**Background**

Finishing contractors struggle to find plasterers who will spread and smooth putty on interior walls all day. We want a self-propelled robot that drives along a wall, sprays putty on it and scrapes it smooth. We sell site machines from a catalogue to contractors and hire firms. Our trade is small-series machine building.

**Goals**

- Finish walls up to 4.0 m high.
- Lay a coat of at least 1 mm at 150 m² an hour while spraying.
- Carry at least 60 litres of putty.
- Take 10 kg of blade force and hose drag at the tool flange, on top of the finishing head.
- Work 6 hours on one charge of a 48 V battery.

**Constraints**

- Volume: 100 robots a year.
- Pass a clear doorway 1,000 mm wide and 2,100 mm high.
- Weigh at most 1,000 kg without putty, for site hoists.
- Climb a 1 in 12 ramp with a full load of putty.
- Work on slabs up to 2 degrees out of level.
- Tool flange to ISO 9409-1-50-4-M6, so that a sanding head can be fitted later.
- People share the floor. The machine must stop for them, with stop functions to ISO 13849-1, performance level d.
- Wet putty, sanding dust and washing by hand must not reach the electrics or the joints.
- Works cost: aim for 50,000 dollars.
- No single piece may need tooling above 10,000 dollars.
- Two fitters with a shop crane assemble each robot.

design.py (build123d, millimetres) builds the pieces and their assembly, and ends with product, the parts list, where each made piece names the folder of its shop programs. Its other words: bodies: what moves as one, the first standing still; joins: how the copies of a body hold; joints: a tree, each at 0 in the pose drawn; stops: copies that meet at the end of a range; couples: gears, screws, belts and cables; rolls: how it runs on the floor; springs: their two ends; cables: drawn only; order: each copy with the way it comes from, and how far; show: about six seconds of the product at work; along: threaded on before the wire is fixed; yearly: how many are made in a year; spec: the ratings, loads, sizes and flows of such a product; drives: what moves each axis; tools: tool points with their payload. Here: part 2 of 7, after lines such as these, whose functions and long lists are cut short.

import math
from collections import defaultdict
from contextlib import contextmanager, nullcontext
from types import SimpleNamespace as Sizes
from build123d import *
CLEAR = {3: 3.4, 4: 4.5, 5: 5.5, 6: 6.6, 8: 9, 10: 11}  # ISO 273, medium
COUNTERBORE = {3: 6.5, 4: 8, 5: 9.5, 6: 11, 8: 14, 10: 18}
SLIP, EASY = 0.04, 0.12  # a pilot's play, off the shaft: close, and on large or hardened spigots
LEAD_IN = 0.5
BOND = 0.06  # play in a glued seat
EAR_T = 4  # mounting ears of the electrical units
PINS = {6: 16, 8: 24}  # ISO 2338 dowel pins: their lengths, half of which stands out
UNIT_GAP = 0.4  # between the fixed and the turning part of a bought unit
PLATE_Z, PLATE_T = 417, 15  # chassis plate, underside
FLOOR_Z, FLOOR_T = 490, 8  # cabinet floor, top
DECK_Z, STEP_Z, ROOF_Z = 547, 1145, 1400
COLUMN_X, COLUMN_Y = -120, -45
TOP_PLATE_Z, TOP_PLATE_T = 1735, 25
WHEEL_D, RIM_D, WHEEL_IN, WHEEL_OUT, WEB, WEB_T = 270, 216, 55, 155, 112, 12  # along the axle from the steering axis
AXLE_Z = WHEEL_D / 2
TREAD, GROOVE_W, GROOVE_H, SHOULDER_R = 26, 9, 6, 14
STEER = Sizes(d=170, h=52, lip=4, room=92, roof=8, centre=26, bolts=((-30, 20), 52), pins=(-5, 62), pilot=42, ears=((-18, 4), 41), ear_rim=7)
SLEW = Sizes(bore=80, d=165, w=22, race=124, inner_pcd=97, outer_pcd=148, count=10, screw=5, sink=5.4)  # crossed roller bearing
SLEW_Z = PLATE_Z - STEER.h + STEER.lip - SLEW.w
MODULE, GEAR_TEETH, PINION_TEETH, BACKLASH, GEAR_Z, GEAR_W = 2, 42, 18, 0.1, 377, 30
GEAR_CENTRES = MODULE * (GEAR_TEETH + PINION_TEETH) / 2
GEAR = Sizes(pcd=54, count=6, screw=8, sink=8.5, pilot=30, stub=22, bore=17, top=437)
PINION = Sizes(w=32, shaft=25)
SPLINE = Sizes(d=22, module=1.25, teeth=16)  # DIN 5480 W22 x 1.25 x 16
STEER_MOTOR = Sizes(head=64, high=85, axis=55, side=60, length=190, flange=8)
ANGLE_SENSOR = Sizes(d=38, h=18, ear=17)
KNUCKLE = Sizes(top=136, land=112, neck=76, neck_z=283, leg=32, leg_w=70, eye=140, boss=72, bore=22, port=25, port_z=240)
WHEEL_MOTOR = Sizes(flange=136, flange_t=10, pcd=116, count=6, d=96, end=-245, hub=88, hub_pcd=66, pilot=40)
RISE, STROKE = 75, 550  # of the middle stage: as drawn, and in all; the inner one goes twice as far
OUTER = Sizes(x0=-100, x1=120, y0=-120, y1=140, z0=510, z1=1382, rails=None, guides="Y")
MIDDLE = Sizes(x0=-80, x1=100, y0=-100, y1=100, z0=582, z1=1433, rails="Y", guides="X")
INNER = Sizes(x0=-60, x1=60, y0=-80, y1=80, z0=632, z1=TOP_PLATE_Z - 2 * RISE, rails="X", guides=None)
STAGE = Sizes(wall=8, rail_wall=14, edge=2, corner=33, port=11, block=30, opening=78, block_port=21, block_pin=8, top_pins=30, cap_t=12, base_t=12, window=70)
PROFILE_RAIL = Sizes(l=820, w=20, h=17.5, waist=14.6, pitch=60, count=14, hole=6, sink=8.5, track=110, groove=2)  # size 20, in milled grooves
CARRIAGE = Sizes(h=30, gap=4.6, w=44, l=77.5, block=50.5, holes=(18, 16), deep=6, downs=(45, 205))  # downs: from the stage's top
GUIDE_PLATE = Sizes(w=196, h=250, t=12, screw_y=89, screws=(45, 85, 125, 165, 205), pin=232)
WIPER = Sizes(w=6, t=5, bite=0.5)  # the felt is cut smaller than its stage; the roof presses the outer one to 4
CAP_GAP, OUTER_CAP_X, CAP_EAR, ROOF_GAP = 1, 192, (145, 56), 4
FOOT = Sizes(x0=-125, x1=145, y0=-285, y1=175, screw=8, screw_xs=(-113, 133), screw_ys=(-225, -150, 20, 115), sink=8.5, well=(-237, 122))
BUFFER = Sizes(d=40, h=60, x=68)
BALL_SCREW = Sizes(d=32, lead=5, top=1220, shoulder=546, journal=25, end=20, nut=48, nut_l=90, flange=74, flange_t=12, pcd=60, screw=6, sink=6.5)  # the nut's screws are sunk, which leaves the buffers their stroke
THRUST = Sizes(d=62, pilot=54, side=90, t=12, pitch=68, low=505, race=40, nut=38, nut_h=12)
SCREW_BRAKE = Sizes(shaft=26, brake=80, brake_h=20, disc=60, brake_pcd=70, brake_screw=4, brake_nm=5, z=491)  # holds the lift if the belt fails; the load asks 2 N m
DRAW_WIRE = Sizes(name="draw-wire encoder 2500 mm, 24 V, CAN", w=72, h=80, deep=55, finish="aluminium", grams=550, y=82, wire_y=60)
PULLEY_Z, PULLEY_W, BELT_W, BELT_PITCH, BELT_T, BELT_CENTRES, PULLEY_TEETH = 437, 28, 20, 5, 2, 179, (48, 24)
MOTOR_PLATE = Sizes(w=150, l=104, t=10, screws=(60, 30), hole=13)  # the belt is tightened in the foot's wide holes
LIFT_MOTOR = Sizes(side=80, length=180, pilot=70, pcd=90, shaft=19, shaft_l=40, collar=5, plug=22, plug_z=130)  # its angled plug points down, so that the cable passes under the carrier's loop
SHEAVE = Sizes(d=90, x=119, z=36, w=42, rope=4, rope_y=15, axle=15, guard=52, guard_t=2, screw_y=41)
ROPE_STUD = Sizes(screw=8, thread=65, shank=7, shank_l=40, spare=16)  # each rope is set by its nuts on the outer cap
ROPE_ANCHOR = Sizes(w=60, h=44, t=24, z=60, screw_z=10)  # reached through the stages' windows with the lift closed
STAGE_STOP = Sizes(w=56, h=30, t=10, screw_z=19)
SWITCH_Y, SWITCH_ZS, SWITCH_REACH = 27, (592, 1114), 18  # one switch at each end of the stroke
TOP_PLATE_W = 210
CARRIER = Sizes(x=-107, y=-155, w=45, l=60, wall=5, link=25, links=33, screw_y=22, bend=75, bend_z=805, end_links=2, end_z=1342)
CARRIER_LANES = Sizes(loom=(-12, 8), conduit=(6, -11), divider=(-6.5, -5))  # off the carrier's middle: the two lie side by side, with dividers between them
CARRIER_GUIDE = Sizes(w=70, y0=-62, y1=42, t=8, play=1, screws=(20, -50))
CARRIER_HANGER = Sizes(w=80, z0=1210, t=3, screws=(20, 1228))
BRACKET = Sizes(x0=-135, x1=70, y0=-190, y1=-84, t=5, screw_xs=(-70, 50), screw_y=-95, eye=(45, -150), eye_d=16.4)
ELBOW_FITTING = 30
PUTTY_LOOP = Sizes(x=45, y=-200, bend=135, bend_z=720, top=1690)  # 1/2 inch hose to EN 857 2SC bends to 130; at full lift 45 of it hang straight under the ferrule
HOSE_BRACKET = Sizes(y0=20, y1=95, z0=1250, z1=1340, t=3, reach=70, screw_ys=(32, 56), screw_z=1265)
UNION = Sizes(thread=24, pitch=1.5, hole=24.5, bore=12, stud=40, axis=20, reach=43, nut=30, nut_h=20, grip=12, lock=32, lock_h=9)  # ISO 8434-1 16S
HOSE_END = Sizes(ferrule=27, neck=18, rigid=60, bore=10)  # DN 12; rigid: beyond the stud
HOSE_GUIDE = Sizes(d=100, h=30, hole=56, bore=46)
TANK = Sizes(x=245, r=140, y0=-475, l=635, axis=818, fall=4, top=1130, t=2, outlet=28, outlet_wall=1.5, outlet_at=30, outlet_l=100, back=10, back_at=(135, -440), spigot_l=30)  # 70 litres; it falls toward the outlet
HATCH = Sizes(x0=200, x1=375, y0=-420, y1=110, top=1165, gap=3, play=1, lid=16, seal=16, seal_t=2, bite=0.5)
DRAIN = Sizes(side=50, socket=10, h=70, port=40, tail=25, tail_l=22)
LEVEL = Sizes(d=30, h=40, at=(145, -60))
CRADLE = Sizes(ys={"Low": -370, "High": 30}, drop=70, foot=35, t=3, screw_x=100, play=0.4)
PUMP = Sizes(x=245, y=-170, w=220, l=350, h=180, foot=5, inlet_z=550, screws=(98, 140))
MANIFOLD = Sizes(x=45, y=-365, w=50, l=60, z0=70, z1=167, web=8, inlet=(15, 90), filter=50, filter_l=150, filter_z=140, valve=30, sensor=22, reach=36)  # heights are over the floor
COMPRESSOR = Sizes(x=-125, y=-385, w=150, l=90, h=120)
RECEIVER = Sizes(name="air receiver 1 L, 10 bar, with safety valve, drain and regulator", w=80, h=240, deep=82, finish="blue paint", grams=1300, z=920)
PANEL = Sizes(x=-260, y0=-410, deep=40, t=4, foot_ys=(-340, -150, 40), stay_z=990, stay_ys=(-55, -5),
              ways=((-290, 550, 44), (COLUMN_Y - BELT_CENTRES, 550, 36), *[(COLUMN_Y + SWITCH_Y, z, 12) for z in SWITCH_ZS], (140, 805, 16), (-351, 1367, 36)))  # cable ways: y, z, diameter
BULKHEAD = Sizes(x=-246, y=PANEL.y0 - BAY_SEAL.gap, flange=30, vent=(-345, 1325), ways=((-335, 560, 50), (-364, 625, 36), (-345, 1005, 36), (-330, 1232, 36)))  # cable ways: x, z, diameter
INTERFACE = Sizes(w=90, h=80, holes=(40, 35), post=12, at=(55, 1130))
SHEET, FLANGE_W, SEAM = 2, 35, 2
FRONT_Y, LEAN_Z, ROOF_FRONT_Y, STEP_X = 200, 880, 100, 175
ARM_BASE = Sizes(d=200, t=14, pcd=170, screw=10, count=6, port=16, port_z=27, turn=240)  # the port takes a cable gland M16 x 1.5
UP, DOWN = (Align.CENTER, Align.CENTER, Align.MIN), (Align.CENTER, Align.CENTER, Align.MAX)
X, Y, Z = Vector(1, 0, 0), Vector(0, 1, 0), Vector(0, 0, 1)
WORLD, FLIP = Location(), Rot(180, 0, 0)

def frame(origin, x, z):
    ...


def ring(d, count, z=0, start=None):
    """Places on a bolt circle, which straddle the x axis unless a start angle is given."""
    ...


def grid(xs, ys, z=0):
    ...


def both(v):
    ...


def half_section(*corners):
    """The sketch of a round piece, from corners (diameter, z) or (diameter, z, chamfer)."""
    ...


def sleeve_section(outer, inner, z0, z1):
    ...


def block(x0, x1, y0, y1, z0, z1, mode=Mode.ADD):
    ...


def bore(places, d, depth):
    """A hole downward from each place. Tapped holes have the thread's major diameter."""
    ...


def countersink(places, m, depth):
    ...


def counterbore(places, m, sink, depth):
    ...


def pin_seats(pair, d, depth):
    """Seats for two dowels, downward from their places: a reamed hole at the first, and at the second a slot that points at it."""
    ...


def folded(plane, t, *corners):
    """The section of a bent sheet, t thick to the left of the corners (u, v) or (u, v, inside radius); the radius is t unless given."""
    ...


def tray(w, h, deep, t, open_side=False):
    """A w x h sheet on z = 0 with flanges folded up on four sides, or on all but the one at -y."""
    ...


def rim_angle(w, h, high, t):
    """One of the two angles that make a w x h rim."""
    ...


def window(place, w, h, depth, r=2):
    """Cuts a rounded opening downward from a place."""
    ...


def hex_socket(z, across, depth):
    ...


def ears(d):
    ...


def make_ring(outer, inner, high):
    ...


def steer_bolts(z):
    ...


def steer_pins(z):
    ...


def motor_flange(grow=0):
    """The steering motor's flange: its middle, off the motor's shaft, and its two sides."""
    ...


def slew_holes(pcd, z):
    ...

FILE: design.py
def steer_motor_screws(z):
    return [Pos(GEAR_CENTRES, 0) * p for p in grid(STEER.ears[0], both(STEER.ears[1]), z)]


def sensor_screws(z):
    return grid([-ANGLE_SENSOR.ear], both(ANGLE_SENSOR.ear), z)


def make_steering_housing():
    s, low, seat = STEER, PLATE_Z - STEER.h, SLEW_Z + SLEW.w
    with BuildPart() as housing:
        revolve(half_section((s.centre, PLATE_Z), (s.d, PLATE_Z, 1), (s.d, low), (SLEW.d, low, LEAD_IN), (SLEW.d, seat), (SLEW.race + 10, seat), (SLEW.race + 10, seat + 2),
                             (s.room, seat + 2), (s.room, PLATE_Z - s.roof), (s.centre, PLATE_Z - s.roof)), Axis.Z)
        bore([Pos(GEAR_CENTRES, 0, PLATE_Z)], s.pilot, s.h - s.lip)
        bore(steer_bolts(PLATE_Z), 8, s.h - s.lip)
        pin_seats(steer_pins(PLATE_Z), 8, PINS[8] / 2 + 1)
        bore(steer_motor_screws(PLATE_Z), 6, 15)
        bore(sensor_screws(PLATE_Z), 3, s.roof)
        bore([p * FLIP for p in slew_holes(SLEW.outer_pcd, seat)], SLEW.screw, 12)
    return housing.part


def make_slewing_ring(outer):
    """A ring of the steering bearing. The outer one is screwed from below, the inner one from above."""
    big, small, pcd = (SLEW.d - SLIP, SLEW.race + UNIT_GAP, SLEW.outer_pcd) if outer else (SLEW.race - UNIT_GAP, SLEW.bore, SLEW.inner_pcd)
    mouths = [p * FLIP for p in slew_holes(pcd, SLEW_Z)] if outer else slew_holes(pcd, SLEW_Z + SLEW.w)
    with BuildPart() as part:
        revolve(half_section((small, SLEW_Z, LEAD_IN), (big, SLEW_Z, LEAD_IN), (big, SLEW_Z + SLEW.w, LEAD_IN), (small, SLEW_Z + SLEW.w, LEAD_IN)), Axis.Z)
        bore(mouths, CLEAR[SLEW.screw], SLEW.w)
        bore(mouths, COUNTERBORE[SLEW.screw], SLEW.sink)
    return part.part


def gear_outline(teeth, z):
    """Involute teeth, 20 degrees, with a tooth on the x axis."""
    pitch = MODULE * teeth / 2
    base, tip, root = pitch * math.cos(math.radians(20)), pitch + MODULE, pitch - 1.25 * MODULE

    def involute(r):
        angle = math.acos(min(base / r, 1))
        return math.tan(angle) - angle

    def flank(k, r, side, wider=0):
        angle = 2 * math.pi * k / teeth + side * ((math.pi * MODULE / 2 - BACKLASH) / (2 * pitch) + involute(pitch) - involute(r) + wider / r)
        return r * math.cos(angle), r * math.sin(angle)

    foot = max(base, root + 0.35 * MODULE)
    with BuildSketch(Plane.XY.offset(z)) as outline:
        with BuildLine():
            for k in range(teeth):
                ThreePointArc(*[flank(k, r, -1) for r in (foot, pitch, tip)])
                Line(flank(k, tip, -1), flank(k, tip, 1))
                ThreePointArc(*[flank(k, r, 1) for r in (tip, pitch, foot)])
                Polyline(flank(k, foot, 1), flank(k, root, 1, 0.2 * MODULE), flank(k + 1, root, -1, 0.2 * MODULE), flank(k + 1, foot, -1))
        make_face()
    return outline.sketch


def make_steering_gear():
    g = GEAR
    with BuildPart() as gear:
        extrude(gear_outline(GEAR_TEETH, GEAR_Z), amount=GEAR_W)
        revolve(half_section((0, GEAR_Z - 5), (g.pilot - EASY, GEAR_Z - 5, LEAD_IN), (g.pilot - EASY, GEAR_Z + 1), (g.stub, GEAR_Z + 1), (g.stub, g.top, LEAD_IN), (0, g.top)), Axis.Z)
        bore([Pos(0, 0, g.top)], g.bore, g.top)
        counterbore(ring(g.pcd, g.count, GEAR_Z + GEAR_W), g.screw, g.sink, GEAR_W)
    return gear.part


def spline_outline(play=0):
    """The corners of the hub's spline, or with play those of the shaft's; its flanks lean 30 degrees."""
    s, corners = SPLINE, []
    tip, root = s.d / 2 - play, s.d / 2 - s.module - play
    half, lean = math.pi * (s.d - s.module) / s.teeth / 4 - play / 2, s.module / 2 * math.tan(math.radians(30))
    for k in range(s.teeth):
        for r, across in ((root, -half - lean), (tip, lean - half), (tip, half - lean), (root, half + lean)):
            angle = 2 * math.pi * k / s.teeth + across / r
            corners.append((r * math.cos(angle), r * math.sin(angle)))
    return corners


def make_steering_pinion():
    with BuildPart() as pinion:
        extrude(gear_outline(PINION_TEETH, 0), amount=PINION.w)
        with BuildSketch():
            Polygon(*spline_outline(), align=None)
        extrude(amount=PINION.w, mode=Mode.SUBTRACT)
    return pinion.part


def make_steering_motor():
    m = STEER_MOTOR
    with BuildPart() as motor:
        Box(m.head, m.head, m.high, align=UP)
        chamfer(motor.edges().filter_by(Axis.Z), 5)
        with Locations((motor_flange()[0], 0)):
            Box(*motor_flange()[1:], m.flange, align=UP)
        Cylinder((STEER.pilot - SLIP) / 2, 5, align=DOWN)
        with BuildSketch(Plane.YZ.offset(m.head / 2 - 1)):
            with Locations((0, m.axis)):
                RectangleRounded(m.side, m.side - 2, 8)
        extrude(amount=m.length - m.head / 2)
        bore([Pos(-GEAR_CENTRES, 0) * p for p in steer_motor_screws(m.flange)], CLEAR[6], m.flange)
        bore([Pos(0, 0, 25)], PINION.shaft + 2 * UNIT_GAP, 30)
    return motor.part


PINION_Z = GEAR_Z - (PINION.w - GEAR_W) / 2


def make_steering_motor_shaft():
    p = PINION
    with BuildPart() as shaft:
        with BuildSketch(Plane.XY.offset(0.3)):
            Polygon(*spline_outline(2 * SLIP), align=None)
        extrude(amount=p.w - 0.3)
        with Locations((0, 0, p.w)):
            Cylinder(p.shaft / 2, PLATE_Z - PINION_Z - p.w + 25 - UNIT_GAP, align=UP)
        bore([FLIP], 6, 18)
    return shaft.part


def make_angle_sensor():
    a = ANGLE_SENSOR
    with BuildPart() as sensor:
        Cylinder(a.d / 2, a.h, align=UP)
        with BuildSketch():
            for turn in both(135):
                with Locations(Rot(0, 0, turn) * Pos(a.ear * math.sqrt(2) - 4, 0)):
                    SlotOverall(17, 8)
        extrude(amount=3)
        bore(sensor_screws(3), CLEAR[3], 3)
        bore([Pos(0, 0, a.h)], GEAR.stub + 6 + 2 * UNIT_GAP, a.h)
    return sensor.part


def make_angle_sensor_hub():
    return make_ring(GEAR.stub + 6, GEAR.stub + BOND, ANGLE_SENSOR.h - 1)


AXLE = frame((KNUCKLE.leg / 2, 0, AXLE_Z), Z, X)  # on the leg's outer face, z along the axle


def knuckle_blank():
    """The cone, the neck and the leg."""
    k = KNUCKLE
    with BuildPart() as blank:
        with BuildSketch(Plane.YZ) as leg:
            with Locations((0, AXLE_Z)):
                Circle(k.eye / 2)
                Rectangle(k.leg_w, k.neck_z - AXLE_Z + 8, align=(Align.CENTER, Align.MIN))
            fillet(leg.vertices().filter_by_position(Axis.Y, AXLE_Z + 10, AXLE_Z + k.eye / 2), 30)
        extrude(amount=k.leg / 2, both=True, taper=2)
        revolve(half_section((0, 212), (k.leg - 4, 212), (k.neck, 262), (k.neck, k.neck_z), (k.neck + 16, k.neck_z + 26), (k.top, SLEW_Z - 12), (k.top, SLEW_Z - 2), (0, SLEW_Z - 2)), Axis.Z)
    return blank.part


def knuckle_port():
    k, reach = KNUCKLE, KNUCKLE.neck / 2 + 10
    with BuildPart() as port:
        revolve(half_section((0, -reach), (k.port - 1, -reach), (k.port + 2, 0), (k.port - 1, reach), (0, reach)), Axis.Z)
    return frame((0, 0, k.port_z), Y, X) * port.part


def knuckle_core():
    """The hollow of the cone and the cable's port, with their prints."""
    k = KNUCKLE
    with BuildPart() as core:
        revolve(half_section((0, k.port_z), (k.port - 3, k.port_z), (k.neck - 36, 266), (k.neck - 36, k.neck_z), (k.neck - 18, k.neck_z + 26), (k.neck, SLEW_Z - 20, 5), (k.bore, SLEW_Z - 6), (k.bore, GEAR_Z + 30), (0, GEAR_Z + 30)), Axis.Z)
        add(knuckle_port())
    return core.part


def make_knuckle():
    k, w = KNUCKLE, WHEEL_MOTOR
    with BuildPart() as knuckle:
        add(knuckle_blank())
        revolve(half_section((0, SLEW_Z - 2), (k.land, SLEW_Z - 2), (k.land, SLEW_Z), (SLEW.bore - SLIP, SLEW_Z), (SLEW.bore - SLIP, SLEW_Z + SLEW.w - 2, LEAD_IN), (k.boss, SLEW_Z + SLEW.w - 2), (k.boss, GEAR_Z), (0, GEAR_Z)), Axis.Z)
        bore([Pos(0, 0, GEAR_Z)], GEAR.pilot, 6)
        add(knuckle_core(), mode=Mode.SUBTRACT)
        bore(ring(GEAR.pcd, GEAR.count, GEAR_Z), GEAR.screw, 17)
        bore(slew_holes(SLEW.inner_pcd, SLEW_Z), SLEW.screw, 12)
        bore([AXLE], w.d, k.leg)
        bore([AXLE * p for p in ring(w.pcd, w.count)], 8, 21)
    return knuckle.part


HUB_Z = WEB - KNUCKLE.leg / 2


def make_wheel_motor():
    w, end = WHEEL_MOTOR, WHEEL_MOTOR.end - KNUCKLE.leg / 2
    with BuildPart() as motor:
        revolve(half_section((0, end), (w.d - 4, end, 4), (w.d - 4, end + 55), (w.d - 8, end + 55), (w.d - 8, end + 59), (w.d - 2, end + 59), (w.d - 2, -80), (w.d - 10, -80), (w.d - 10, -74), (w.d - SLIP, -74, 1), (w.d - SLIP, 0),
                             (w.flange, 0), (w.flange, w.flange_t, 1), (w.d, w.flange_t), (w.d, HUB_Z - 14, 2), (60 + 2 * UNIT_GAP, HUB_Z - 14), (60 + 2 * UNIT_GAP, 30), (0, 30)), Axis.Z)
        bore(ring(w.pcd, w.count, w.flange_t), CLEAR[8], w.flange_t)
    return motor.part


def make_wheel_hub():
    w = WHEEL_MOTOR
    with BuildPart() as hub:
        revolve(half_section((0, 30 + UNIT_GAP), (60, 30 + UNIT_GAP), (60, HUB_Z - 14 + UNIT_GAP), (w.hub, HUB_Z - 14 + UNIT_GAP), (w.hub, HUB_Z), (w.pilot - SLIP, HUB_Z), (w.pilot - SLIP, HUB_Z + WEB_T + 2, 1), (0, HUB_Z + WEB_T + 2)), Axis.Z)
        bore(ring(w.hub_pcd, w.count, HUB_Z), 8, 13.5)
    return hub.part


RIM_DISH = ((190, WHEEL_OUT - WEB), (184, WEB_T, 6), (WHEEL_MOTOR.pilot, WEB_T), (WHEEL_MOTOR.pilot, 0, LEAD_IN), (188, 0, 6), (194, WHEEL_IN - WEB))


def make_rim():
    with BuildPart() as rim:
        revolve(half_section(*RIM_DISH, (RIM_D, WHEEL_IN - WEB, 1), (RIM_D, WHEEL_OUT - WEB, 1)), Axis.Z)
        bore(ring(WHEEL_MOTOR.hub_pcd, WHEEL_MOTOR.count, WEB_T), CLEAR[8], WEB_T)
    return rim.part


TYRE_W = WHEEL_OUT - WHEEL_IN - 4


def make_tyre():
    with BuildPart() as tyre:
        Cylinder(WHEEL_D / 2, TYRE_W)
        fillet(tyre.edges().filter_by(GeomType.CIRCLE), SHOULDER_R)
        Cylinder((RIM_D + 0.1) / 2, TYRE_W, mode=Mode.SUBTRACT)
        for side in both(1):  # staggered blocks on both shoulders
            with Locations(*ring(WHEEL_D, TREAD, side * (TYRE_W / 2 + 3) / 2, (1 + side) * 90 / TREAD)):
                Box(2 * GROOVE_H, GROOVE_W, TYRE_W / 2 - 3, mode=Mode.SUBTRACT)
    return tyre.part


# ---------------------------------------------------------------- lift
COLUMN = Pos(COLUMN_X, COLUMN_Y)


CORNERS = ((1, 1), (-1, 1), (-1, -1), (1, -1))


def corner_of(s, sx, sy, u=0, v=0):
    """The point u and v inside a stage's corner."""
    return (s.x1 - u if sx > 0 else s.x0 + u), (s.y1 - v if sy > 0 else s.y0 + v)


def guide_corner(s, sx, sy):
    return (s.guides, sx) == ("X", 1) or (s.guides, sy) == ("Y", 1)


def stage_outline(s, grow=0):
    steps = [(-grow, STAGE.edge - grow), (STAGE.edge - grow, -grow)]
    return [corner_of(s, sx, sy, *step) for sx, sy in CORNERS for step in steps[::sx * sy]]


def stage_room(s):
    """The hollow: its corners are filled for the end screws, and beside the guide plate for that plate's screws."""
    k, corners = STAGE, []
    for sx, sy in CORNERS:
        u, v = (k.rail_wall if (s.rails, sign) == (side, 1) else k.wall for side, sign in (("X", sx), ("Y", sy)))
        a, b = (k.block, (s.y1 - s.y0) / 2 - k.opening) if s.guides == "X" else ((s.x1 - s.x0) / 2 - k.opening, k.block)
        steps = [(u, b), (a, b), (a, v)] if guide_corner(s, sx, sy) else [(u, k.corner - u), (k.corner - v, v)]
        corners += [corner_of(s, sx, sy, *step) for step in steps[::sx * sy]]
    return corners


def stage_face(s, side):
    """The middle of a stage's face, on the floor: x points up and z outward."""
    x, y = (s.x0 + s.x1) / 2, (s.y0 + s.y1) / 2
    return {"X": frame((s.x1, y, 0), Z, X), "-X": frame((s.x0, y, 0), Z, -X), "Y": frame((x, s.y1, 0), Z, Y), "-Y": frame((x, s.y0, 0), Z, -Y)}[side]


def in_blocks(s, z, inward):
    return [Pos((stage_face(s, s.guides) * Pos(z, y, -inward)).position) for y in both(GUIDE_PLATE.screw_y)]


def ports(s, z):
    plain = [Pos(*corner_of(s, *corner, STAGE.port, STAGE.port), z) for corner in CORNERS if not guide_corner(s, *corner)]
    return plain + (in_blocks(s, z, STAGE.block_port) if s.guides else [])


def stage_pins(s, z):
    """In the foot of the two outer stages, and in the top of the inner one."""
    return in_blocks(s, z, STAGE.block_pin) if s.guides else grid([s.x1 - STAGE.rail_wall / 2], both(STAGE.top_pins), z)


def rail_seats(s):
    return [stage_face(s, s.rails) * Pos(s.z0, y, -PROFILE_RAIL.groove) for y in both(PROFILE_RAIL.track / 2)]


def rail_screws(z):
    r = PROFILE_RAIL
    return grid([r.l / 2 + r.pitch * (k - (r.count - 1) / 2) for k in range(r.count)], [0], z)


def guide_seat(s):
    """The middle of the guide plate's upper edge, on its milled seat."""
    return stage_face(s, s.guides) * Pos(s.z1, 0, -GUIDE_PLATE.t)


def carriage_places(z):
    return grid([-down for down in CARRIAGE.downs], both(PROFILE_RAIL.track / 2), z)


def carriage_screws(z):
    return grid(both(CARRIAGE.holes[0]), both(CARRIAGE.holes[1]), z)


def guide_plate_screws(z):
    return grid([-down for down in GUIDE_PLATE.screws], both(GUIDE_PLATE.screw_y), z)


def guide_plate_pins(z):
    return grid([-GUIDE_PLATE.pin], both(GUIDE_PLATE.screw_y), z)


ANCHOR_Z = INNER.z0 + ROPE_ANCHOR.z
STAGE_STOPS = [stage_face(MIDDLE, side) * Pos(OUTER.z1 - STROKE - STAGE_STOP.w / 2, 0) for side in ("X", "-X")]
ROPE_ANCHOR_AT = frame((INNER.x1, 0, ANCHOR_Z), Y, X)
SWITCHES = [frame((OUTER.x0, SWITCH_Y, z), Z, -X) for z in SWITCH_ZS]
RECEIVER_AT = stage_face(OUTER, "-Y") * Pos(RECEIVER.z, 0) * Rot(0, 0, -90)


def stop_screws(z):
    return grid(both(STAGE_STOP.screw_z), [0], z)


def anchor_screws(z):
    return grid([0], both(ROPE_ANCHOR.screw_z), z)


def hose_bracket_screws(off):
    return [frame((COLUMN_X + OUTER.x1 + off, y, HOSE_BRACKET.screw_z), Y, X) for y in HOSE_BRACKET.screw_ys]


def make_stage(s):
    r, g, wall = PROFILE_RAIL, GUIDE_PLATE, STAGE.wall
    with BuildPart() as stage:
        with BuildSketch(Plane.XY.offset(s.z0)):
            Polygon(*stage_outline(s), align=None)
            Polygon(*stage_room(s), align=None, mode=Mode.SUBTRACT)
        extrude(amount=s.z1 - s.z0)
        bore(ports(s, s.z1), 8, 25)
        if s.rails:
            with Locations(*rail_seats(s)):
                Box(s.z1 - s.z0, r.w + SLIP, r.groove, align=(Align.MIN, Align.CENTER, Align.MIN), mode=Mode.SUBTRACT)
            bore([seat * p for seat in rail_seats(s) for p in rail_screws(0)], 5, STAGE.rail_wall)
        if s.guides:
            with Locations(guide_seat(s)):
                Box(g.h, 2 * g.w, g.t, align=(Align.MAX, Align.CENTER, Align.MIN), mode=Mode.SUBTRACT)
            bore([guide_seat(s) * p for p in guide_plate_screws(0)], 6, 13)
            bore([guide_seat(s) * p for p in guide_plate_pins(0)], 6, PINS[6] / 2)
            bore([frame((s.x1, 0, ANCHOR_Z), Y, X)], STAGE.window, wall)
            bore([p * FLIP for p in ports(s, s.z0)], 8, 30)
            bore([p * FLIP for p in stage_pins(s, s.z0)], 6, PINS[6] / 2)
        if s is OUTER:
            bore(SWITCHES, 12, wall)
            bore([COLUMN.inverse() * p for p in hose_bracket_screws(0)], 5, wall)
            bore([RECEIVER_AT * p for p in ears(RECEIVER)], 4, EAR_T + wall)
            bore([COLUMN.inverse() * p for p in panel_stays(0)], 5, COLUMN_X + s.x0 - PANEL.x + PANEL.t + wall)
        elif s is MIDDLE:
            bore([stop * p for stop in STAGE_STOPS for p in stop_screws(0)], 6, wall)
        else:
            bore([ROPE_ANCHOR_AT * p for p in anchor_screws(0)], 8, STAGE.rail_wall)
            bore(stage_pins(s, s.z1), 6, PINS[6] / 2)
    return stage.part


def rail_section(play=0):
    r = PROFILE_RAIL
    w, n, h = r.w / 2 + play, r.waist / 2 + play, r.h
    half = [(w, -play), (w, 0.45 * h), (n, 0.58 * h), (n, 0.68 * h), (w, 0.8 * h), (w, 0.95 * h + play), (w - 0.05 * h, h + play)]
    with BuildSketch(Plane.YZ) as section:
        Polygon(*half, *[(-u, v) for u, v in half[::-1]], align=None)
    return section.sketch


def make_profile_rail():
    r = PROFILE_RAIL
    with BuildPart() as rail:
        extrude(rail_section(), amount=r.l, dir=X)
        bore(rail_screws(r.h), r.hole, r.h)
        bore(rail_screws(r.h), COUNTERBORE[5], r.sink)
    return rail.part


def make_carriage():
    c = CARRIAGE
    with BuildPart() as carriage:
        with Locations((0, 0, c.gap)):
            Box(c.block, c.w, c.h - c.gap, align=UP)
            Box(c.l, c.w - 1.4, c.h - c.gap - 1.3, align=UP)  # end caps with seals
        extrude(rail_section(0.15), amount=c.l / 2, both=True, mode=Mode.SUBTRACT)
        bore(carriage_screws(c.h), 5, c.deep)
    return carriage.part


def make_guide_plate():
    """Lies flush in its stage's face, with its screws' heads sunk."""
    g = GUIDE_PLATE
    with BuildPart() as plate:
        block(0.5 - g.h, -0.5, *both(g.w / 2), 0, g.t)
        counterbore([place * p for place in carriage_places(g.t) for p in carriage_screws(0)], 5, 5.4, g.t)
        counterbore(guide_plate_screws(g.t), 6, 6.4, g.t)
        pin_seats(guide_plate_pins(g.t), 6, g.t)
    return plate.part


ROPE_XS = (SHEAVE.x - SHEAVE.d / 2, SHEAVE.x + SHEAVE.d / 2)
BLOCK_AT = Pos(SHEAVE.x, 0, MIDDLE.z1 + STAGE.cap_t)
SHEAVE_AT = BLOCK_AT * frame((0, 0, SHEAVE.z), X, Y)


def rope_ends(end, z):
    return grid([ROPE_XS[end]], both(SHEAVE.rope_y), z)


def block_screws(z):
    return grid([0], both(SHEAVE.screw_y), z)


def stage_shadow(s, grow):
    """The outline of a stage with its rails."""
    r = PROFILE_RAIL
    with BuildSketch() as shadow:
        Polygon(*stage_outline(s, grow), align=None)
        for seat in rail_seats(s):
            middle = (seat * Pos(0, 0, r.h / 2)).position
            with Locations((middle.X, middle.Y)):
                Rectangle(r.h + 2 * grow, r.w + 2 * grow, rotation=0 if s.rails == "X" else 90)
    return shadow.sketch


def cap_outline(s):
    with BuildSketch() as outline:
        with Locations((s.x0, s.y0)):
            RectangleRounded((OUTER_CAP_X if s is OUTER else s.x1) - s.x0, s.y1 - s.y0, STAGE.edge, align=Align.MIN)
    return outline.sketch


def make_stage_cap(s):
    """Closes the gap to the next stage. The outer cap holds the ropes and closes the roof; the middle cap's ears carry the sheave."""
    inside, top = MIDDLE if s is OUTER else INNER, s.z1 + STAGE.cap_t
    with BuildPart() as cap:
        with BuildSketch(Plane.XY.offset(s.z1)):
            add(cap_outline(s))
            if s is MIDDLE:
                with Locations((s.x1, 0)):
                    RectangleRounded(2 * (CAP_EAR[0] - s.x1), 2 * CAP_EAR[1], 8)
                with Locations((ROPE_XS[0] - SHEAVE.rope, 0)):
                    Rectangle(s.x1, SHEAVE.w + 4, align=(Align.MIN, Align.CENTER), mode=Mode.SUBTRACT)
            add(stage_shadow(inside, CAP_GAP), mode=Mode.SUBTRACT)
        extrude(amount=STAGE.cap_t)
        countersink(ports(s, top), 8, STAGE.cap_t)
        if s is OUTER:
            bore(rope_ends(1, top), CLEAR[ROPE_STUD.screw], STAGE.cap_t)
        else:
            bore([BLOCK_AT * p for p in block_screws(0)], 6, STAGE.cap_t)
    return cap.part


def make_wiper(s):
    """Wipes the stage s and its rails. The outer wiper covers its cap, and seals it to the roof."""
    with BuildPart() as wiper:
        with BuildSketch():
            add(stage_shadow(s, WIPER.w) if s is INNER else cap_outline(OUTER))
            add(stage_shadow(s, -WIPER.bite), mode=Mode.SUBTRACT)
            if s is MIDDLE:  # round the ropes' nuts
                with Locations(*rope_ends(1, 0)):
                    Circle(8, mode=Mode.SUBTRACT)
        extrude(amount=WIPER.t)
    return wiper.part


NUT_SEAT = MIDDLE.z0 - STAGE.base_t


def nut_screws(z):
    return [p * FLIP for p in ring(BALL_SCREW.pcd, 6, z, 0)]


def make_stage_base():
    s, t = MIDDLE, STAGE.base_t
    with BuildPart() as base:
        with BuildSketch(Plane.XY.offset(NUT_SEAT)):
            add(cap_outline(s))
        extrude(amount=t)
        bore([Pos(0, 0, s.z0)], BALL_SCREW.nut + 0.5, t)
        bore([*ports(s, s.z0), Pos(0, DRAW_WIRE.wire_y, s.z0)], CLEAR[8], t)
        pin_seats(stage_pins(s, s.z0), 6, t)
        bore(nut_screws(NUT_SEAT), BALL_SCREW.screw, t)
    return base.part


def keyed(d, z, length):
    """A parallel key to DIN 6885 in a shaft's end."""
    block(0, d / 2 + 2.5, -2.98, 2.98, z + 2, z + length - 2)


SCREW_END, MOTOR_END = Pos(0, 0, PULLEY_Z + 0.5) * FLIP, Pos(0, 0, -LIFT_MOTOR.shaft_l) * FLIP


def make_ball_screw():
    b = BALL_SCREW
    with BuildPart() as screw:
        revolve(half_section((0, SCREW_END.position.Z), (b.end - SLIP, SCREW_END.position.Z, LEAD_IN), (b.end - SLIP, SCREW_BRAKE.z), (b.journal, SCREW_BRAKE.z), (b.journal, b.shoulder), (b.d, b.shoulder), (b.d, b.top, 2), (0, b.top)), Axis.Z)
        keyed(b.end, PULLEY_Z, SCREW_BRAKE.z - PULLEY_Z)
        bore([SCREW_END], 8, 18)
    return screw.part


def make_ball_nut():
    b, low = BALL_SCREW, NUT_SEAT - BALL_SCREW.flange_t
    with BuildPart() as nut:
        revolve(half_section((b.d + UNIT_GAP, low), (b.flange, low, LEAD_IN), (b.flange, NUT_SEAT), (b.nut, NUT_SEAT), (b.nut, low + b.nut_l, 1), (b.d + UNIT_GAP, low + b.nut_l)), Axis.Z)
        bore(nut_screws(low), CLEAR[b.screw], b.flange_t)
        bore(nut_screws(low), COUNTERBORE[b.screw], b.sink)
    return nut.part


def thrust_screws(z):
    return grid(both(THRUST.pitch / 2), both(THRUST.pitch / 2), z)


def make_screw_bearing():
    t = THRUST
    with BuildPart() as housing:
        with BuildSketch(Plane.XY.offset(OUTER.z0)):
            RectangleRounded(t.side, t.side, 10)
        extrude(amount=t.t)
        room, top = t.race + 2 * UNIT_GAP, BALL_SCREW.shoulder - 2
        revolve(half_section((0, t.low + 1), (t.pilot - SLIP, t.low + 1, 1), (t.pilot - SLIP, OUTER.z0), (t.d, OUTER.z0), (t.d, top, 1), (0, top)), Axis.Z)
        bore([Pos(0, 0, top)], room, top - t.low)
        bore(thrust_screws(OUTER.z0 + t.t), CLEAR[8], t.t)
    return housing.part


def make_screw_bearing_sleeve():
    return make_ring(THRUST.race, BALL_SCREW.journal - 0.015, BALL_SCREW.shoulder - THRUST.low)


def make_lock_nut():
    t = THRUST
    with BuildPart() as nut:
        revolve(half_section((BALL_SCREW.journal, 0), (t.nut, 0, 1), (t.nut, t.nut_h, 1), (BALL_SCREW.journal, t.nut_h)), Axis.Z)
        with Locations(*ring(t.nut, 4, t.nut_h / 2)):
            Box(4, 5, t.nut_h, mode=Mode.SUBTRACT)
    return nut.part

def make_screw_brake_hub():
    """The brake's disc, on the screw's key between the shoulder and the pulley."""
    b, d, long = SCREW_BRAKE, BALL_SCREW.end, SCREW_BRAKE.z - PULLEY_Z - PULLEY_W
    with BuildPart() as hub:
        revolve(half_section((d, 0), (b.shaft + 6, 0), (b.shaft + 6, 3), (b.disc, 3), (b.disc, 6), (b.shaft + 6, 6), (b.shaft + 6, long), (d, long)), Axis.Z)
        block(0, d / 2 + 2.8, -3, 3, 0, long, Mode.SUBTRACT)
    return hub.part


def make_buffer():
    b = BUFFER
    with BuildPart() as buffer:
        revolve(half_section((0, -16), (8, -16, 0.8), (8, 0), (b.d, 0), (b.d, b.h, 2), (0, b.h)), Axis.Z)
    return buffer.part


LIFT_MOTOR_AT = Pos(0, -BELT_CENTRES, FLOOR_Z)
LEAD_WAY = Pos(-MOTOR_PLATE.screws[0], 0)  # through motor plate and foot, for the leads of the screw's brake and the draw-wire encoder
SCREW_BRAKE_AT = Pos(0, 0, SCREW_BRAKE.z) * FLIP
DRAW_WIRE_AT = frame((0, DRAW_WIRE.y, FLOOR_Z), Y, -Z)


def foot_screws(z):
    return grid(FOOT.screw_xs, FOOT.screw_ys, z)


def motor_plate_screws(z):
    return grid(both(MOTOR_PLATE.screws[0]), both(MOTOR_PLATE.screws[1]), z)


def lift_motor_screws(z):
    return [p * FLIP for p in ring(LIFT_MOTOR.pcd, 4, z)]


def make_column_foot():
    f, b, t = FOOT, SCREW_BRAKE, OUTER.z0 - FLOOR_Z
    with BuildPart() as foot:
        with BuildSketch(Plane.XY.offset(FLOOR_Z)):
            with Locations((f.x0, f.y0)):
                RectangleRounded(f.x1 - f.x0, f.y1 - f.y0, 12, align=Align.MIN)
            with Locations((0, -BELT_CENTRES)):
                RectangleRounded(LIFT_MOTOR.side + 6, LIFT_MOTOR.side + 14, 5, mode=Mode.SUBTRACT)
        extrude(amount=t)
        bore([Pos(0, 0, OUTER.z0)], THRUST.pilot, t)
        bore([Pos(0, 0, b.z)], b.brake + EASY, b.z - FLOOR_Z)
        bore([SCREW_BRAKE_AT * p for p in ring(b.brake_pcd, 3)], b.brake_screw, 9)
        bore([DRAW_WIRE_AT * p for p in ears(DRAW_WIRE)], 4, EAR_T + 9)
        bore([*foot_screws(OUTER.z0), Pos(0, DRAW_WIRE.wire_y, OUTER.z0)], CLEAR[f.screw], t)
        bore(thrust_screws(OUTER.z0) + grid(both(BUFFER.x), [0], OUTER.z0), 8, t)
        bore([LIFT_MOTOR_AT * p for p in (*motor_plate_screws(t), LEAD_WAY * Pos(0, 0, t))], MOTOR_PLATE.hole, t)
        pin_seats(stage_pins(OUTER, OUTER.z0), 6, PINS[6] / 2 + 1)
        counterbore([p * FLIP for p in ports(OUTER, FLOOR_Z)], 8, f.sink, t)
    return foot.part


def make_motor_plate():
    m = MOTOR_PLATE
    with BuildPart() as plate:
        with BuildSketch():
            RectangleRounded(m.w, m.l, 8)
        extrude(amount=-m.t)
        bore(motor_plate_screws(0), 8, m.t)
        bore([LEAD_WAY], m.hole, m.t)
        bore([WORLD], LIFT_MOTOR.pilot + 0.4, m.t)
        bore(lift_motor_screws(-m.t), CLEAR[6], m.t)
    return plate.part


def make_lift_motor():
    m = LIFT_MOTOR
    with BuildPart() as motor:
        Box(m.side, m.side, m.length, align=UP)
        chamfer(motor.edges().filter_by(Axis.Z), 3)
        Cylinder(m.pilot / 2, 3, align=DOWN)
        block(-m.side / 2 - m.plug, 0, -14, 14, m.plug_z, m.length - 15)
        bore([Pos(0, 0, 30)], m.shaft + 4 + 2 * UNIT_GAP, 33)
        bore(lift_motor_screws(0), 6, 14)
    return motor.part


def make_lift_motor_shaft():
    m = LIFT_MOTOR
    with BuildPart() as shaft:
        revolve(half_section((0, -m.shaft_l), (m.shaft - SLIP, -m.shaft_l, LEAD_IN), (m.shaft - SLIP, -m.collar), (m.shaft + 4, -m.collar), (m.shaft + 4, 30 - UNIT_GAP), (0, 30 - UNIT_GAP)), Axis.Z)
        keyed(m.shaft, -m.shaft_l, m.shaft_l - m.collar)
        bore([MOTOR_END], 6, 16)
    return shaft.part


def pulley_d(teeth):
    return teeth * BELT_PITCH / math.pi - BELT_T


def make_pulley(teeth, d, hub=PULLEY_W, flanged=True):
    """Only the small pulley has flanges, so that the belt slides onto the large one."""
    rim, cheek = pulley_d(teeth), (PULLEY_W - BELT_W) / 2 - 1
    with BuildPart() as pulley:
        revolve(half_section((d, 0), (rim, 0, 1), (rim, PULLEY_W, 1), (d, PULLEY_W)), Axis.Z)
        for z in (0, PULLEY_W - cheek) if flanged else ():
            revolve(sleeve_section(rim + 8, d, z, z + cheek), Axis.Z)
        revolve(sleeve_section(d + 13, d, 0, hub), Axis.Z)
        block(0, d / 2 + 2.8, -3, 3, 0, hub, Mode.SUBTRACT)
    return pulley.part


def make_belt():
    big, small = (pulley_d(teeth) / 2 for teeth in PULLEY_TEETH)
    lean = math.asin((big - small) / BELT_CENTRES)
    with BuildPart() as belt:
        for grow, mode in ((BELT_T, Mode.ADD), (0, Mode.SUBTRACT)):
            with BuildSketch():
                touch = [[(side * (r + grow) * math.cos(lean), y - (r + grow) * math.sin(lean)) for side in both(1)] for r, y in ((big, 0), (small, -BELT_CENTRES))]
                with BuildLine():
                    ThreePointArc(touch[0][0], (0, big + grow), touch[0][1])
                    Line(touch[0][1], touch[1][1])
                    ThreePointArc(touch[1][1], (0, -BELT_CENTRES - small - grow), touch[1][0])
                    Line(touch[1][0], touch[0][0])
                make_face()
            extrude(amount=BELT_W / 2, both=True, mode=mode)
    return belt.part


def make_rope_block():
    """A closed guard with feet and holes for the sheave's axle, on the middle cap."""
    s, half = SHEAVE, SHEAVE.w / 2 + 2
    with BuildPart() as guard:
        with Locations(*grid([0], both(s.screw_y - 3))):
            Box(36, 26, 5, align=UP)
        for r, y, mode in ((s.guard, half + 2 * s.guard_t, Mode.ADD), (s.guard - s.guard_t, half, Mode.SUBTRACT)):
            with BuildSketch(Plane.XZ):
                with Locations((0, s.z)):
                    Circle(r)
                    Rectangle(2 * r, s.z, align=(Align.CENTER, Align.MAX))
                split(bisect_by=Plane.XZ, keep=Keep.BOTTOM)
            extrude(amount=y, both=True, mode=mode)
        with Locations(Pos(0, 0, s.z) * Rot(90, 0, 0)):
            Cylinder(s.axle / 2, 2 * half + 4 * s.guard_t, mode=Mode.SUBTRACT)
        bore(block_screws(5), CLEAR[6], 5)
    return guard.part


def make_sheave_axle():
    s, half = SHEAVE, SHEAVE.w / 2 + 2 + 2 * SHEAVE.guard_t
    with BuildPart() as axle:
        revolve(half_section((0, -half - 4), (s.axle + 7, -half - 4, 1), (s.axle + 7, -half), (s.axle, -half), (s.axle, half), (s.axle + 7, half), (s.axle + 7, half + 4, 1), (0, half + 4)), Axis.Z)
    return axle.part


def make_sheave():
    s = SHEAVE
    with BuildPart() as sheave:
        revolve(sleeve_section(s.d + s.rope, s.axle + UNIT_GAP, -s.w / 2, s.w / 2), Axis.Z)
        for y in both(s.rope_y):
            revolve(half_section((s.d - s.rope, y - 1.5), (s.d - s.rope, y + 1.5), (s.d + s.rope, y + 3.5), (s.d + s.rope, y - 3.5)), Axis.Z, mode=Mode.SUBTRACT)
    return sheave.part


def make_stage_stop():
    a = STAGE_STOP
    with BuildPart() as stop:
        Box(a.w, a.h, a.t, align=UP)
        countersink(stop_screws(a.t), 6, a.t)
    return stop.part


def stud_holes():
    return [frame((y, ROPE_ANCHOR.h / 2, ROPE_XS[0] - INNER.x1), X, Y) for y in both(SHEAVE.rope_y)]


def make_rope_anchor():
    a = ROPE_ANCHOR
    with BuildPart() as anchor:
        Box(a.w, a.h, a.t, align=UP)
        countersink(anchor_screws(a.t), 8, a.t)
        bore(stud_holes(), CLEAR[ROPE_STUD.screw], a.h)
    return anchor.part


def make_rope_stud():
    """Swaged onto the rope by its maker; the thread points down."""
    r = ROPE_STUD
    with BuildPart() as stud:
        revolve(half_section((0, -r.thread), (r.screw, -r.thread, 0.8), (r.screw, 0, 0.4), (r.shank, 0), (r.shank, r.shank_l, 0.8), (0, r.shank_l)), Axis.Z)
    return stud.part


def make_lift_switch():
    with BuildPart() as switch:
        revolve(half_section((0, -SWITCH_REACH), (12, -SWITCH_REACH, 0.5), (12, 24), (9, 24), (9, 32), (0, 32)), Axis.Z)
        extrude(hex_socket(0, 17, 0), amount=4)
    return switch.part


def bracket_screws(z):
    return [p * FLIP for p in grid(BRACKET.screw_xs, [BRACKET.screw_y], z)]


WIRE_EYE = Pos(0, DRAW_WIRE.wire_y, TOP_PLATE_Z) * FLIP  # a screw holds the draw wire's eye here


def base_pins(z, turn=0):
    return ring(ARM_BASE.pcd, 2, z, turn)


def make_top_plate():
    top = TOP_PLATE_Z + TOP_PLATE_T
    with BuildPart() as plate:
        with BuildSketch(Plane.XY.offset(TOP_PLATE_Z)):
            RectangleRounded(TOP_PLATE_W, TOP_PLATE_W, 8)
        extrude(amount=TOP_PLATE_T)
        counterbore(ports(INNER, top), 8, FOOT.sink, TOP_PLATE_T)
        pin_seats([p * FLIP for p in stage_pins(INNER, TOP_PLATE_Z)], 6, PINS[6] / 2 + 1)
        bore(base_pins(top), 8, PINS[8] / 2)
        bore([WIRE_EYE], 4, 11)
        bore(ring(ARM_BASE.pcd, ARM_BASE.count, top), ARM_BASE.screw, TOP_PLATE_T)
        bore(bracket_screws(TOP_PLATE_Z), 6, 16)
    return plate.part


CARRIER_AT = Pos(CARRIER.x, CARRIER.y, TOP_PLATE_Z - BRACKET.t)
CARRIER_X, CARRIER_Y = COLUMN_X + CARRIER.x, COLUMN_Y + CARRIER.y
CARRIER_END_AT, CARRIER_GUIDE_AT = Pos(CARRIER_X, CARRIER_Y - 2 * CARRIER.bend, CARRIER.end_z), Pos(CARRIER_X, CARRIER_Y, ROOF_Z)
FIXED_ELBOW_AT = Pos(PUTTY_LOOP.x, PUTTY_LOOP.y + 2 * PUTTY_LOOP.bend, HOSE_BRACKET.z1)


def carrier_screws(z):
    return grid(both(CARRIER.w / 2 - 7), [CARRIER.screw_y], z)


def make_carrier_bracket():
    b, c = BRACKET, CARRIER
    with BuildPart() as bracket:
        with BuildSketch(Plane.XY.offset(TOP_PLATE_Z - b.t)):
            with Locations((b.x0, b.y0)):
                RectangleRounded(b.x1 - b.x0, b.y1 - b.y0, 8, align=Align.MIN)
            with Locations((c.x, c.y - 5)):
                RectangleRounded(c.w - 2 * c.wall, c.l - 2 * c.wall - 10, 3, mode=Mode.SUBTRACT)
            with Locations(b.eye):  # for the putty hose's elbow
                Circle(b.eye_d / 2, mode=Mode.SUBTRACT)
        extrude(amount=b.t)
        bore(bracket_screws(TOP_PLATE_Z - b.t), CLEAR[6], b.t)
        bore([CARRIER_AT * p for p in carrier_screws(b.t)], CLEAR[5], b.t)
    return bracket.part


def make_hose_elbow():
    with BuildPart() as elbow:
        Box(ELBOW_FITTING, ELBOW_FITTING, ELBOW_FITTING, align=UP)
        chamfer(elbow.edges(), 2)
        Cylinder(8, 14, align=DOWN)
    return elbow.part


def make_bulkhead_elbow():
    """The long leg goes down through the bracket; the short one has the pipe's nut and cutting ring."""
    u = UNION
    side = frame((u.reach, 0, u.axis), Y, X)
    with BuildPart() as elbow:
        Box(u.thread + 3, u.thread + 3, u.axis + u.thread / 2 + 1, align=UP)
        chamfer(elbow.edges().group_by(Axis.Z)[-1], 1)
        revolve(half_section((0, -u.stud), (u.thread, -u.stud, 1), (u.thread, 0), (0, 0)), Axis.Z)
        with Locations(side):
            Cylinder(u.thread / 2 - u.pitch, u.reach, align=DOWN)
        extrude(side * hex_socket(0, u.nut, 0), amount=u.nut_h, dir=-X)
        bore([side], u.bore, u.reach)
        bore([Pos(0, 0, -u.stud) * FLIP], u.bore + 0.5, u.stud + u.axis + u.bore / 2 + 1)
    return elbow.part


def make_hose_end():
    """Swivel nut and crimped ferrule; the origin is where the stud's end seats."""
    u, e = UNION, HOSE_END
    neck = u.grip - u.nut_h - 6
    with BuildPart() as end:
        extrude(hex_socket(u.grip, u.nut, u.nut_h), amount=u.nut_h)
        revolve(half_section((0, -e.rigid), (e.ferrule, -e.rigid, 1), (e.ferrule, neck, 2), (e.neck, neck), (e.neck, 0), (0, 0)), Axis.Z)
        bore([Pos(0, 0, u.grip)], u.thread, u.grip)
        bore([WORLD], e.bore, e.rigid)
    return end.part


def carrier_window(place, depth):
    c = CARRIER
    window(place * Pos(0, -5), c.w - 2 * c.wall, c.l - 2 * c.wall - 10, depth)


def make_cable_carrier(links):
    c = CARRIER
    with BuildPart() as carrier:
        Box(c.w - 6, c.l - 6, c.link * links, align=DOWN)
        with Locations(*[(0, 0, -c.link * k) for k in range(links)]):
            Box(c.w, c.l, 0.68 * c.link, align=DOWN)
        carrier_window(WORLD, c.link * links)
        block(*CARRIER_LANES.divider, *both(c.l / 2 - c.wall), -c.link * links, 0)
        bore(carrier_screws(0), 5, 14)
    return carrier.part


def hanger_screws(off):
    h = CARRIER_HANGER
    return [frame((PANEL.x + off, CARRIER_END_AT.position.Y + y, h.screws[1]), Y, X) for y in both(h.screws[0])]


def make_carrier_hanger():
    """Holds the carrier's fixed end, from the electrical plate."""
    h, top = CARRIER_HANGER, CARRIER.end_z + CARRIER_HANGER.t
    with BuildPart() as hanger:
        extrude(folded(Plane.XZ.offset(-CARRIER_END_AT.position.Y), h.t, (CARRIER_X + CARRIER.w / 2 + 4, top), (PANEL.x, top), (PANEL.x, h.z0)), amount=h.w / 2, both=True)
        carrier_window(CARRIER_END_AT * Pos(0, 0, h.t), h.t)
        bore([CARRIER_END_AT * p for p in carrier_screws(h.t)], CLEAR[5], h.t)
        bore(hanger_screws(h.t), CLEAR[4], h.t)
    return hanger.part


def carrier_guide_screws(z):
    return grid(both(CARRIER_GUIDE.screws[0]), [CARRIER_GUIDE.screws[1]], z)


def make_carrier_guide():
    """Leads the carrier through the roof, clear of the sheet's edge."""
    g, c = CARRIER_GUIDE, CARRIER
    with BuildPart() as guide:
        with BuildSketch():
            with Locations((0, g.y0)):
                RectangleRounded(g.w, g.y1 - g.y0, 6, align=(Align.CENTER, Align.MIN))
            RectangleRounded(c.w + 2 * g.play, c.l + 2 * g.play, g.play, mode=Mode.SUBTRACT)
        extrude(amount=g.t)
        bore(carrier_guide_screws(g.t), CLEAR[5], g.t)
    return guide.part


def make_hose_bracket():
    """Holds the elbow at the fixed end of the putty hose's loop, from the outer stage."""
    b, x = HOSE_BRACKET, COLUMN_X + OUTER.x1
    with BuildPart() as bracket:
        extrude(folded(Plane.XZ.offset(-b.y0), b.t, (x + b.reach, b.z1), (x, b.z1), (x, b.z0)), amount=b.y1 - b.y0, dir=Y)
        bore([FIXED_ELBOW_AT], UNION.hole, b.t)
        bore(hose_bracket_screws(b.t), CLEAR[5], b.t)
    return bracket.part


def make_hose_guide():
    g, barb = HOSE_GUIDE, -SHEET - 0.3
    with BuildPart() as guide:
        revolve(half_section((g.bore, barb - 3), (g.hole - 2, barb - 3), (g.hole + 1.4, barb), (g.hole - 0.2, barb), (g.hole - 0.2, 0), (g.d, 0), (g.d - 8, g.h, 4), (g.bore + 16, g.h), (g.bore, g.h - 14)), Axis.Z)
    return guide.part


# ---------------------------------------------------------------- putty and air
TROUGH_AT = Pos(TANK.x, TANK.y0, TANK.axis) * Rot(TANK.fall, 0, 0)  # on the trough's axis, at its low end
OUTLET_AT = frame((0, TANK.outlet_at, -TANK.r), X, -Z)
DRAIN_AT = TROUGH_AT * OUTLET_AT * Pos(0, 0, TANK.outlet_l - DRAIN.socket)
RETURN_AT, LEVEL_AT = Pos(*TANK.back_at, TANK.top), Pos(*LEVEL.at, TANK.top)
HATCH_AT, HATCH_SIZE = Pos((HATCH.x0 + HATCH.x1) / 2, (HATCH.y0 + HATCH.y1) / 2), (HATCH.x1 - HATCH.x0, HATCH.y1 - HATCH.y0)
TANK_ENDS = {"Low": 0, "High": TANK.l - TANK.t}


def trough(r, high):
    with BuildSketch(Plane.XZ) as section:
        Circle(r)
        Rectangle(2 * r, high, align=(Align.CENTER, Align.MIN))
    return section.sketch


def wall_height(along):
    """From the trough's axis to the level top."""
    fall = math.radians(TANK.fall)
    return (TANK.top - TANK.t - TANK.axis - along * math.sin(fall)) / math.cos(fall)


def make_tank_shell():
    k = TANK
    with BuildPart() as shell:
        extrude(trough(k.r, wall_height(0)), amount=k.l, dir=Y)
        extrude(trough(k.r - k.t, wall_height(0)), amount=k.l, dir=Y, mode=Mode.SUBTRACT)
        split(bisect_by=Plane(TROUGH_AT.inverse() * Pos(0, 0, k.top - k.t)), keep=Keep.BOTTOM)
        bore([OUTLET_AT], k.outlet + 0.4, 10)
    return shell.part


def make_tank_end(name):
    with BuildPart() as end:
        extrude(trough(TANK.r - TANK.t, wall_height(TANK_ENDS[name] + TANK.t)), amount=TANK.t, dir=Y)
    return end.part


def hatch_size(grow):
    return [side + 2 * grow for side in HATCH_SIZE]


def make_tank_top():
    k = TANK
    with BuildPart() as top:
        block(k.x - k.r, k.x + k.r, *[(TROUGH_AT * Pos(0, along, wall_height(along))).position.Y for along in (0, k.l)], k.top - k.t, k.top)
        window(HATCH_AT * Pos(0, 0, k.top), *hatch_size(-k.t), k.t)
        bore([RETURN_AT], k.back + 0.4, k.t)
        bore([LEVEL_AT], 16.4, k.t)
    return top.part


def make_hatch_rim():
    return rim_angle(*HATCH_SIZE, HATCH.top - TANK.top, TANK.t)


def make_hatch_seal():
    """Hugs the rim, so that what is spilt stays out of the cabinet."""
    h = HATCH
    with BuildPart() as seal:
        with BuildSketch():
            RectangleRounded(*hatch_size(h.seal), h.seal)
            Rectangle(*hatch_size(-h.bite), mode=Mode.SUBTRACT)
        extrude(amount=h.seal_t)
    return seal.part


def make_tank_lid():
    """Lifts off; its open corners vent the tank."""
    with BuildPart() as lid:
        add(tray(*hatch_size(2 * TANK.t + HATCH.play), HATCH.lid, TANK.t))
    return lid.part


def make_tank_outlet():
    return make_ring(TANK.outlet, TANK.outlet - 2 * TANK.outlet_wall, TANK.outlet_l + TANK.t)


def make_drain_valve():
    """Its socket is at z = 0. One tail goes to the pump, and the other, toward the tank door, drains and flushes."""
    v = DRAIN
    with BuildPart() as valve:
        Box(v.side, v.side, v.h, align=UP)
        chamfer(valve.edges(), 5)
        for way in (X, -Y):
            with Locations(frame((0, 0, v.port), Z, way)):
                Cylinder(v.tail / 2, v.side / 2 + v.tail_l, align=UP)
                Cylinder(v.tail / 2 - 2, v.side / 2 + v.tail_l, align=UP, mode=Mode.SUBTRACT)
        block(-8, 2 * v.side, -8, 8, v.h, v.h + 5)  # lever
        bore([FLIP], TANK.outlet + 0.2, v.socket)
        bore([FLIP], v.tail - 4, v.port + v.tail / 2)
    return valve.part


def make_level_sensor():
    with BuildPart() as sensor:
        revolve(half_section((0, -14), (16, -14), (16, 0), (LEVEL.d, 0), (LEVEL.d, LEVEL.h, 2), (0, LEVEL.h)), Axis.Z)
    return sensor.part


def make_tank_spigot(d):
    """A barbed tail for a hose of bore d."""
    long = TANK.spigot_l
    with BuildPart() as spigot:
        revolve(half_section((d - 4, -3), (d, -3), (d, long - 6), (d + 1.5, long - 6), (d - 1, long), (d - 4, long)), Axis.Z)
    return spigot.part


def cradle_screws(z):
    return grid(both(CRADLE.screw_x), [-CRADLE.foot / 2 - 2], z)


CRADLES = {name: Pos(TANK.x, y, FLOOR_Z) * Rot(0, 0, turn) for (name, y), turn in zip(CRADLE.ys.items(), (0, 180))}


def make_tank_cradle(name):
    c = CRADLE
    low_edge = min((CRADLES[name] * Pos(0, y)).position.Y for y in (0, -c.t))
    axis = TANK.axis + (low_edge - TANK.y0) * math.tan(math.radians(TANK.fall)) - c.play - FLOOR_Z
    high = round(axis - c.drop)
    with BuildPart() as cradle:
        add(tray(2 * TANK.r, high, c.foot, c.t, open_side=True).moved(frame((0, 0, high / 2), -X, -Y)))
        bore([frame((0, 0, axis), X, Y)], 2 * TANK.r, c.t)
        window(frame((0, 0, 100), X, Y), 180, 140, c.t, 20)
        bore(cradle_screws(c.t), CLEAR[6], c.t)
    return cradle.part


PUMP_AT, MANIFOLD_AT, COMPRESSOR_AT = (Pos(unit.x, unit.y, FLOOR_Z) for unit in (PUMP, MANIFOLD, COMPRESSOR))


def pump_screws(z):
    return grid(both(PUMP.screws[0]), both(PUMP.screws[1]), z)


def foot_pair(unit, z):
    return grid(both(unit.w / 2 + 8), [0], z)


def make_pump():
    p = PUMP
    with BuildPart() as pump:
        Box(p.w, p.l, p.foot, align=UP)
        block(-80, 80, -95, 10, 0, p.h)  # crank case and gears
        with Locations(frame((0, 10, p.h / 2), X, Y)):  # motor
            Cylinder(80, p.l / 2 - 10, align=UP)
        with Locations(frame((0, -95, p.h / 2), X, -Y)):  # pump cylinder
            Cylinder(38, p.l / 2 - 95, align=UP)
        with Locations(frame((0, -95, p.inlet_z - FLOOR_Z), X, -Y)):  # inlet valve
            Cylinder(22, p.l / 2 - 95, align=UP)
        bore(pump_screws(p.foot), CLEAR[6], p.foot)
    return pump.part


def make_manifold():
    """Every port is on the block. The filter's bowl points at the pump door, and comes straight out through it with its element."""
    m = MANIFOLD
    with BuildPart() as manifold:
        block(*both(m.w / 2), *both(m.l / 2), m.z0, m.z1)
        Box(m.w + 32, 30, PUMP.foot, align=UP)
        Box(m.w - 10, m.web, m.z0, align=UP)
        bowl = frame((0, -m.l / 2, m.filter_z), X, -Y)
        with Locations(bowl):
            Cylinder(m.filter / 2 - LEAD_IN, m.filter_l - 12, align=UP)
        extrude(bowl * hex_socket(m.filter_l, 30, 12), amount=12, dir=-Y)
        for d, z in ((m.valve, m.filter_z), (m.sensor, m.inlet[1])):  # prime and relief valve, pressure sensor
            with Locations(frame((-m.w / 2, 0, z), Y, -X)):
                Cylinder(d / 2, m.reach, align=UP)
        bore(foot_pair(m, PUMP.foot), CLEAR[6], PUMP.foot)
    return manifold.part


def make_compressor():
    c = COMPRESSOR
    with BuildPart() as compressor:
        Box(c.w + 32, c.l - 30, PUMP.foot, align=UP)
        with Locations(frame((0, 0, c.l / 2 + 2), Y, X)):
            Cylinder(c.l / 2, c.w)
        with Locations((c.w / 2 - 35, 0, c.l / 2)):
            Box(60, 60, c.h - c.l / 2, align=UP)
        bore(foot_pair(c, PUMP.foot), CLEAR[6], PUMP.foot)
    return compressor.part


def make_receiver():
    r = RECEIVER
    with BuildPart() as receiver:
        with Locations(Pos(0, 0, r.deep - r.w / 2) * Rot(90, 0, 0)):
            Cylinder(r.w / 2, r.h)
        fillet(receiver.edges().filter_by(GeomType.CIRCLE), r.w / 4)
        Box(30, r.h + 32, EAR_T, align=UP)
        with Locations(frame((0, r.h / 2, r.deep - r.w / 2), X, Y)):  # regulator
            Cylinder(18, 50, align=UP)
        bore(ears(r), CLEAR[4], EAR_T)
    return receiver.part


# ---------------------------------------------------------------- electrics
def on_panel(y, z, off=0):
    return frame((PANEL.x - PANEL.t - off, y, z), -Y, -X)


def bay_outline(inset):
    """The corners (y, z) of the electrical bay, inset from bulkhead, roof and front."""
    wall, lean = SHEET + inset, math.atan2(FRONT_Y - ROOF_FRONT_Y, ROOF_Z - LEAN_Z)
    rear, front, top = BULKHEAD.y + inset, FRONT_Y - wall, ROOF_Z - wall
    return [(front, FLOOR_Z), (front, LEAN_Z - wall * math.tan(lean / 2)), (front_y(top) - wall / math.cos(lean), top), (rear, top), (rear, FLOOR_Z)]


def panel_feet(z):
    return grid([PANEL.x - PANEL.deep / 2 - 3], PANEL.foot_ys, z)


def panel_stays(off):
    return [on_panel(y, PANEL.stay_z, off) for y in PANEL.stay_ys]


def interface_holes(z):
    return grid(both(INTERFACE.holes[0]), both(INTERFACE.holes[1]), z)
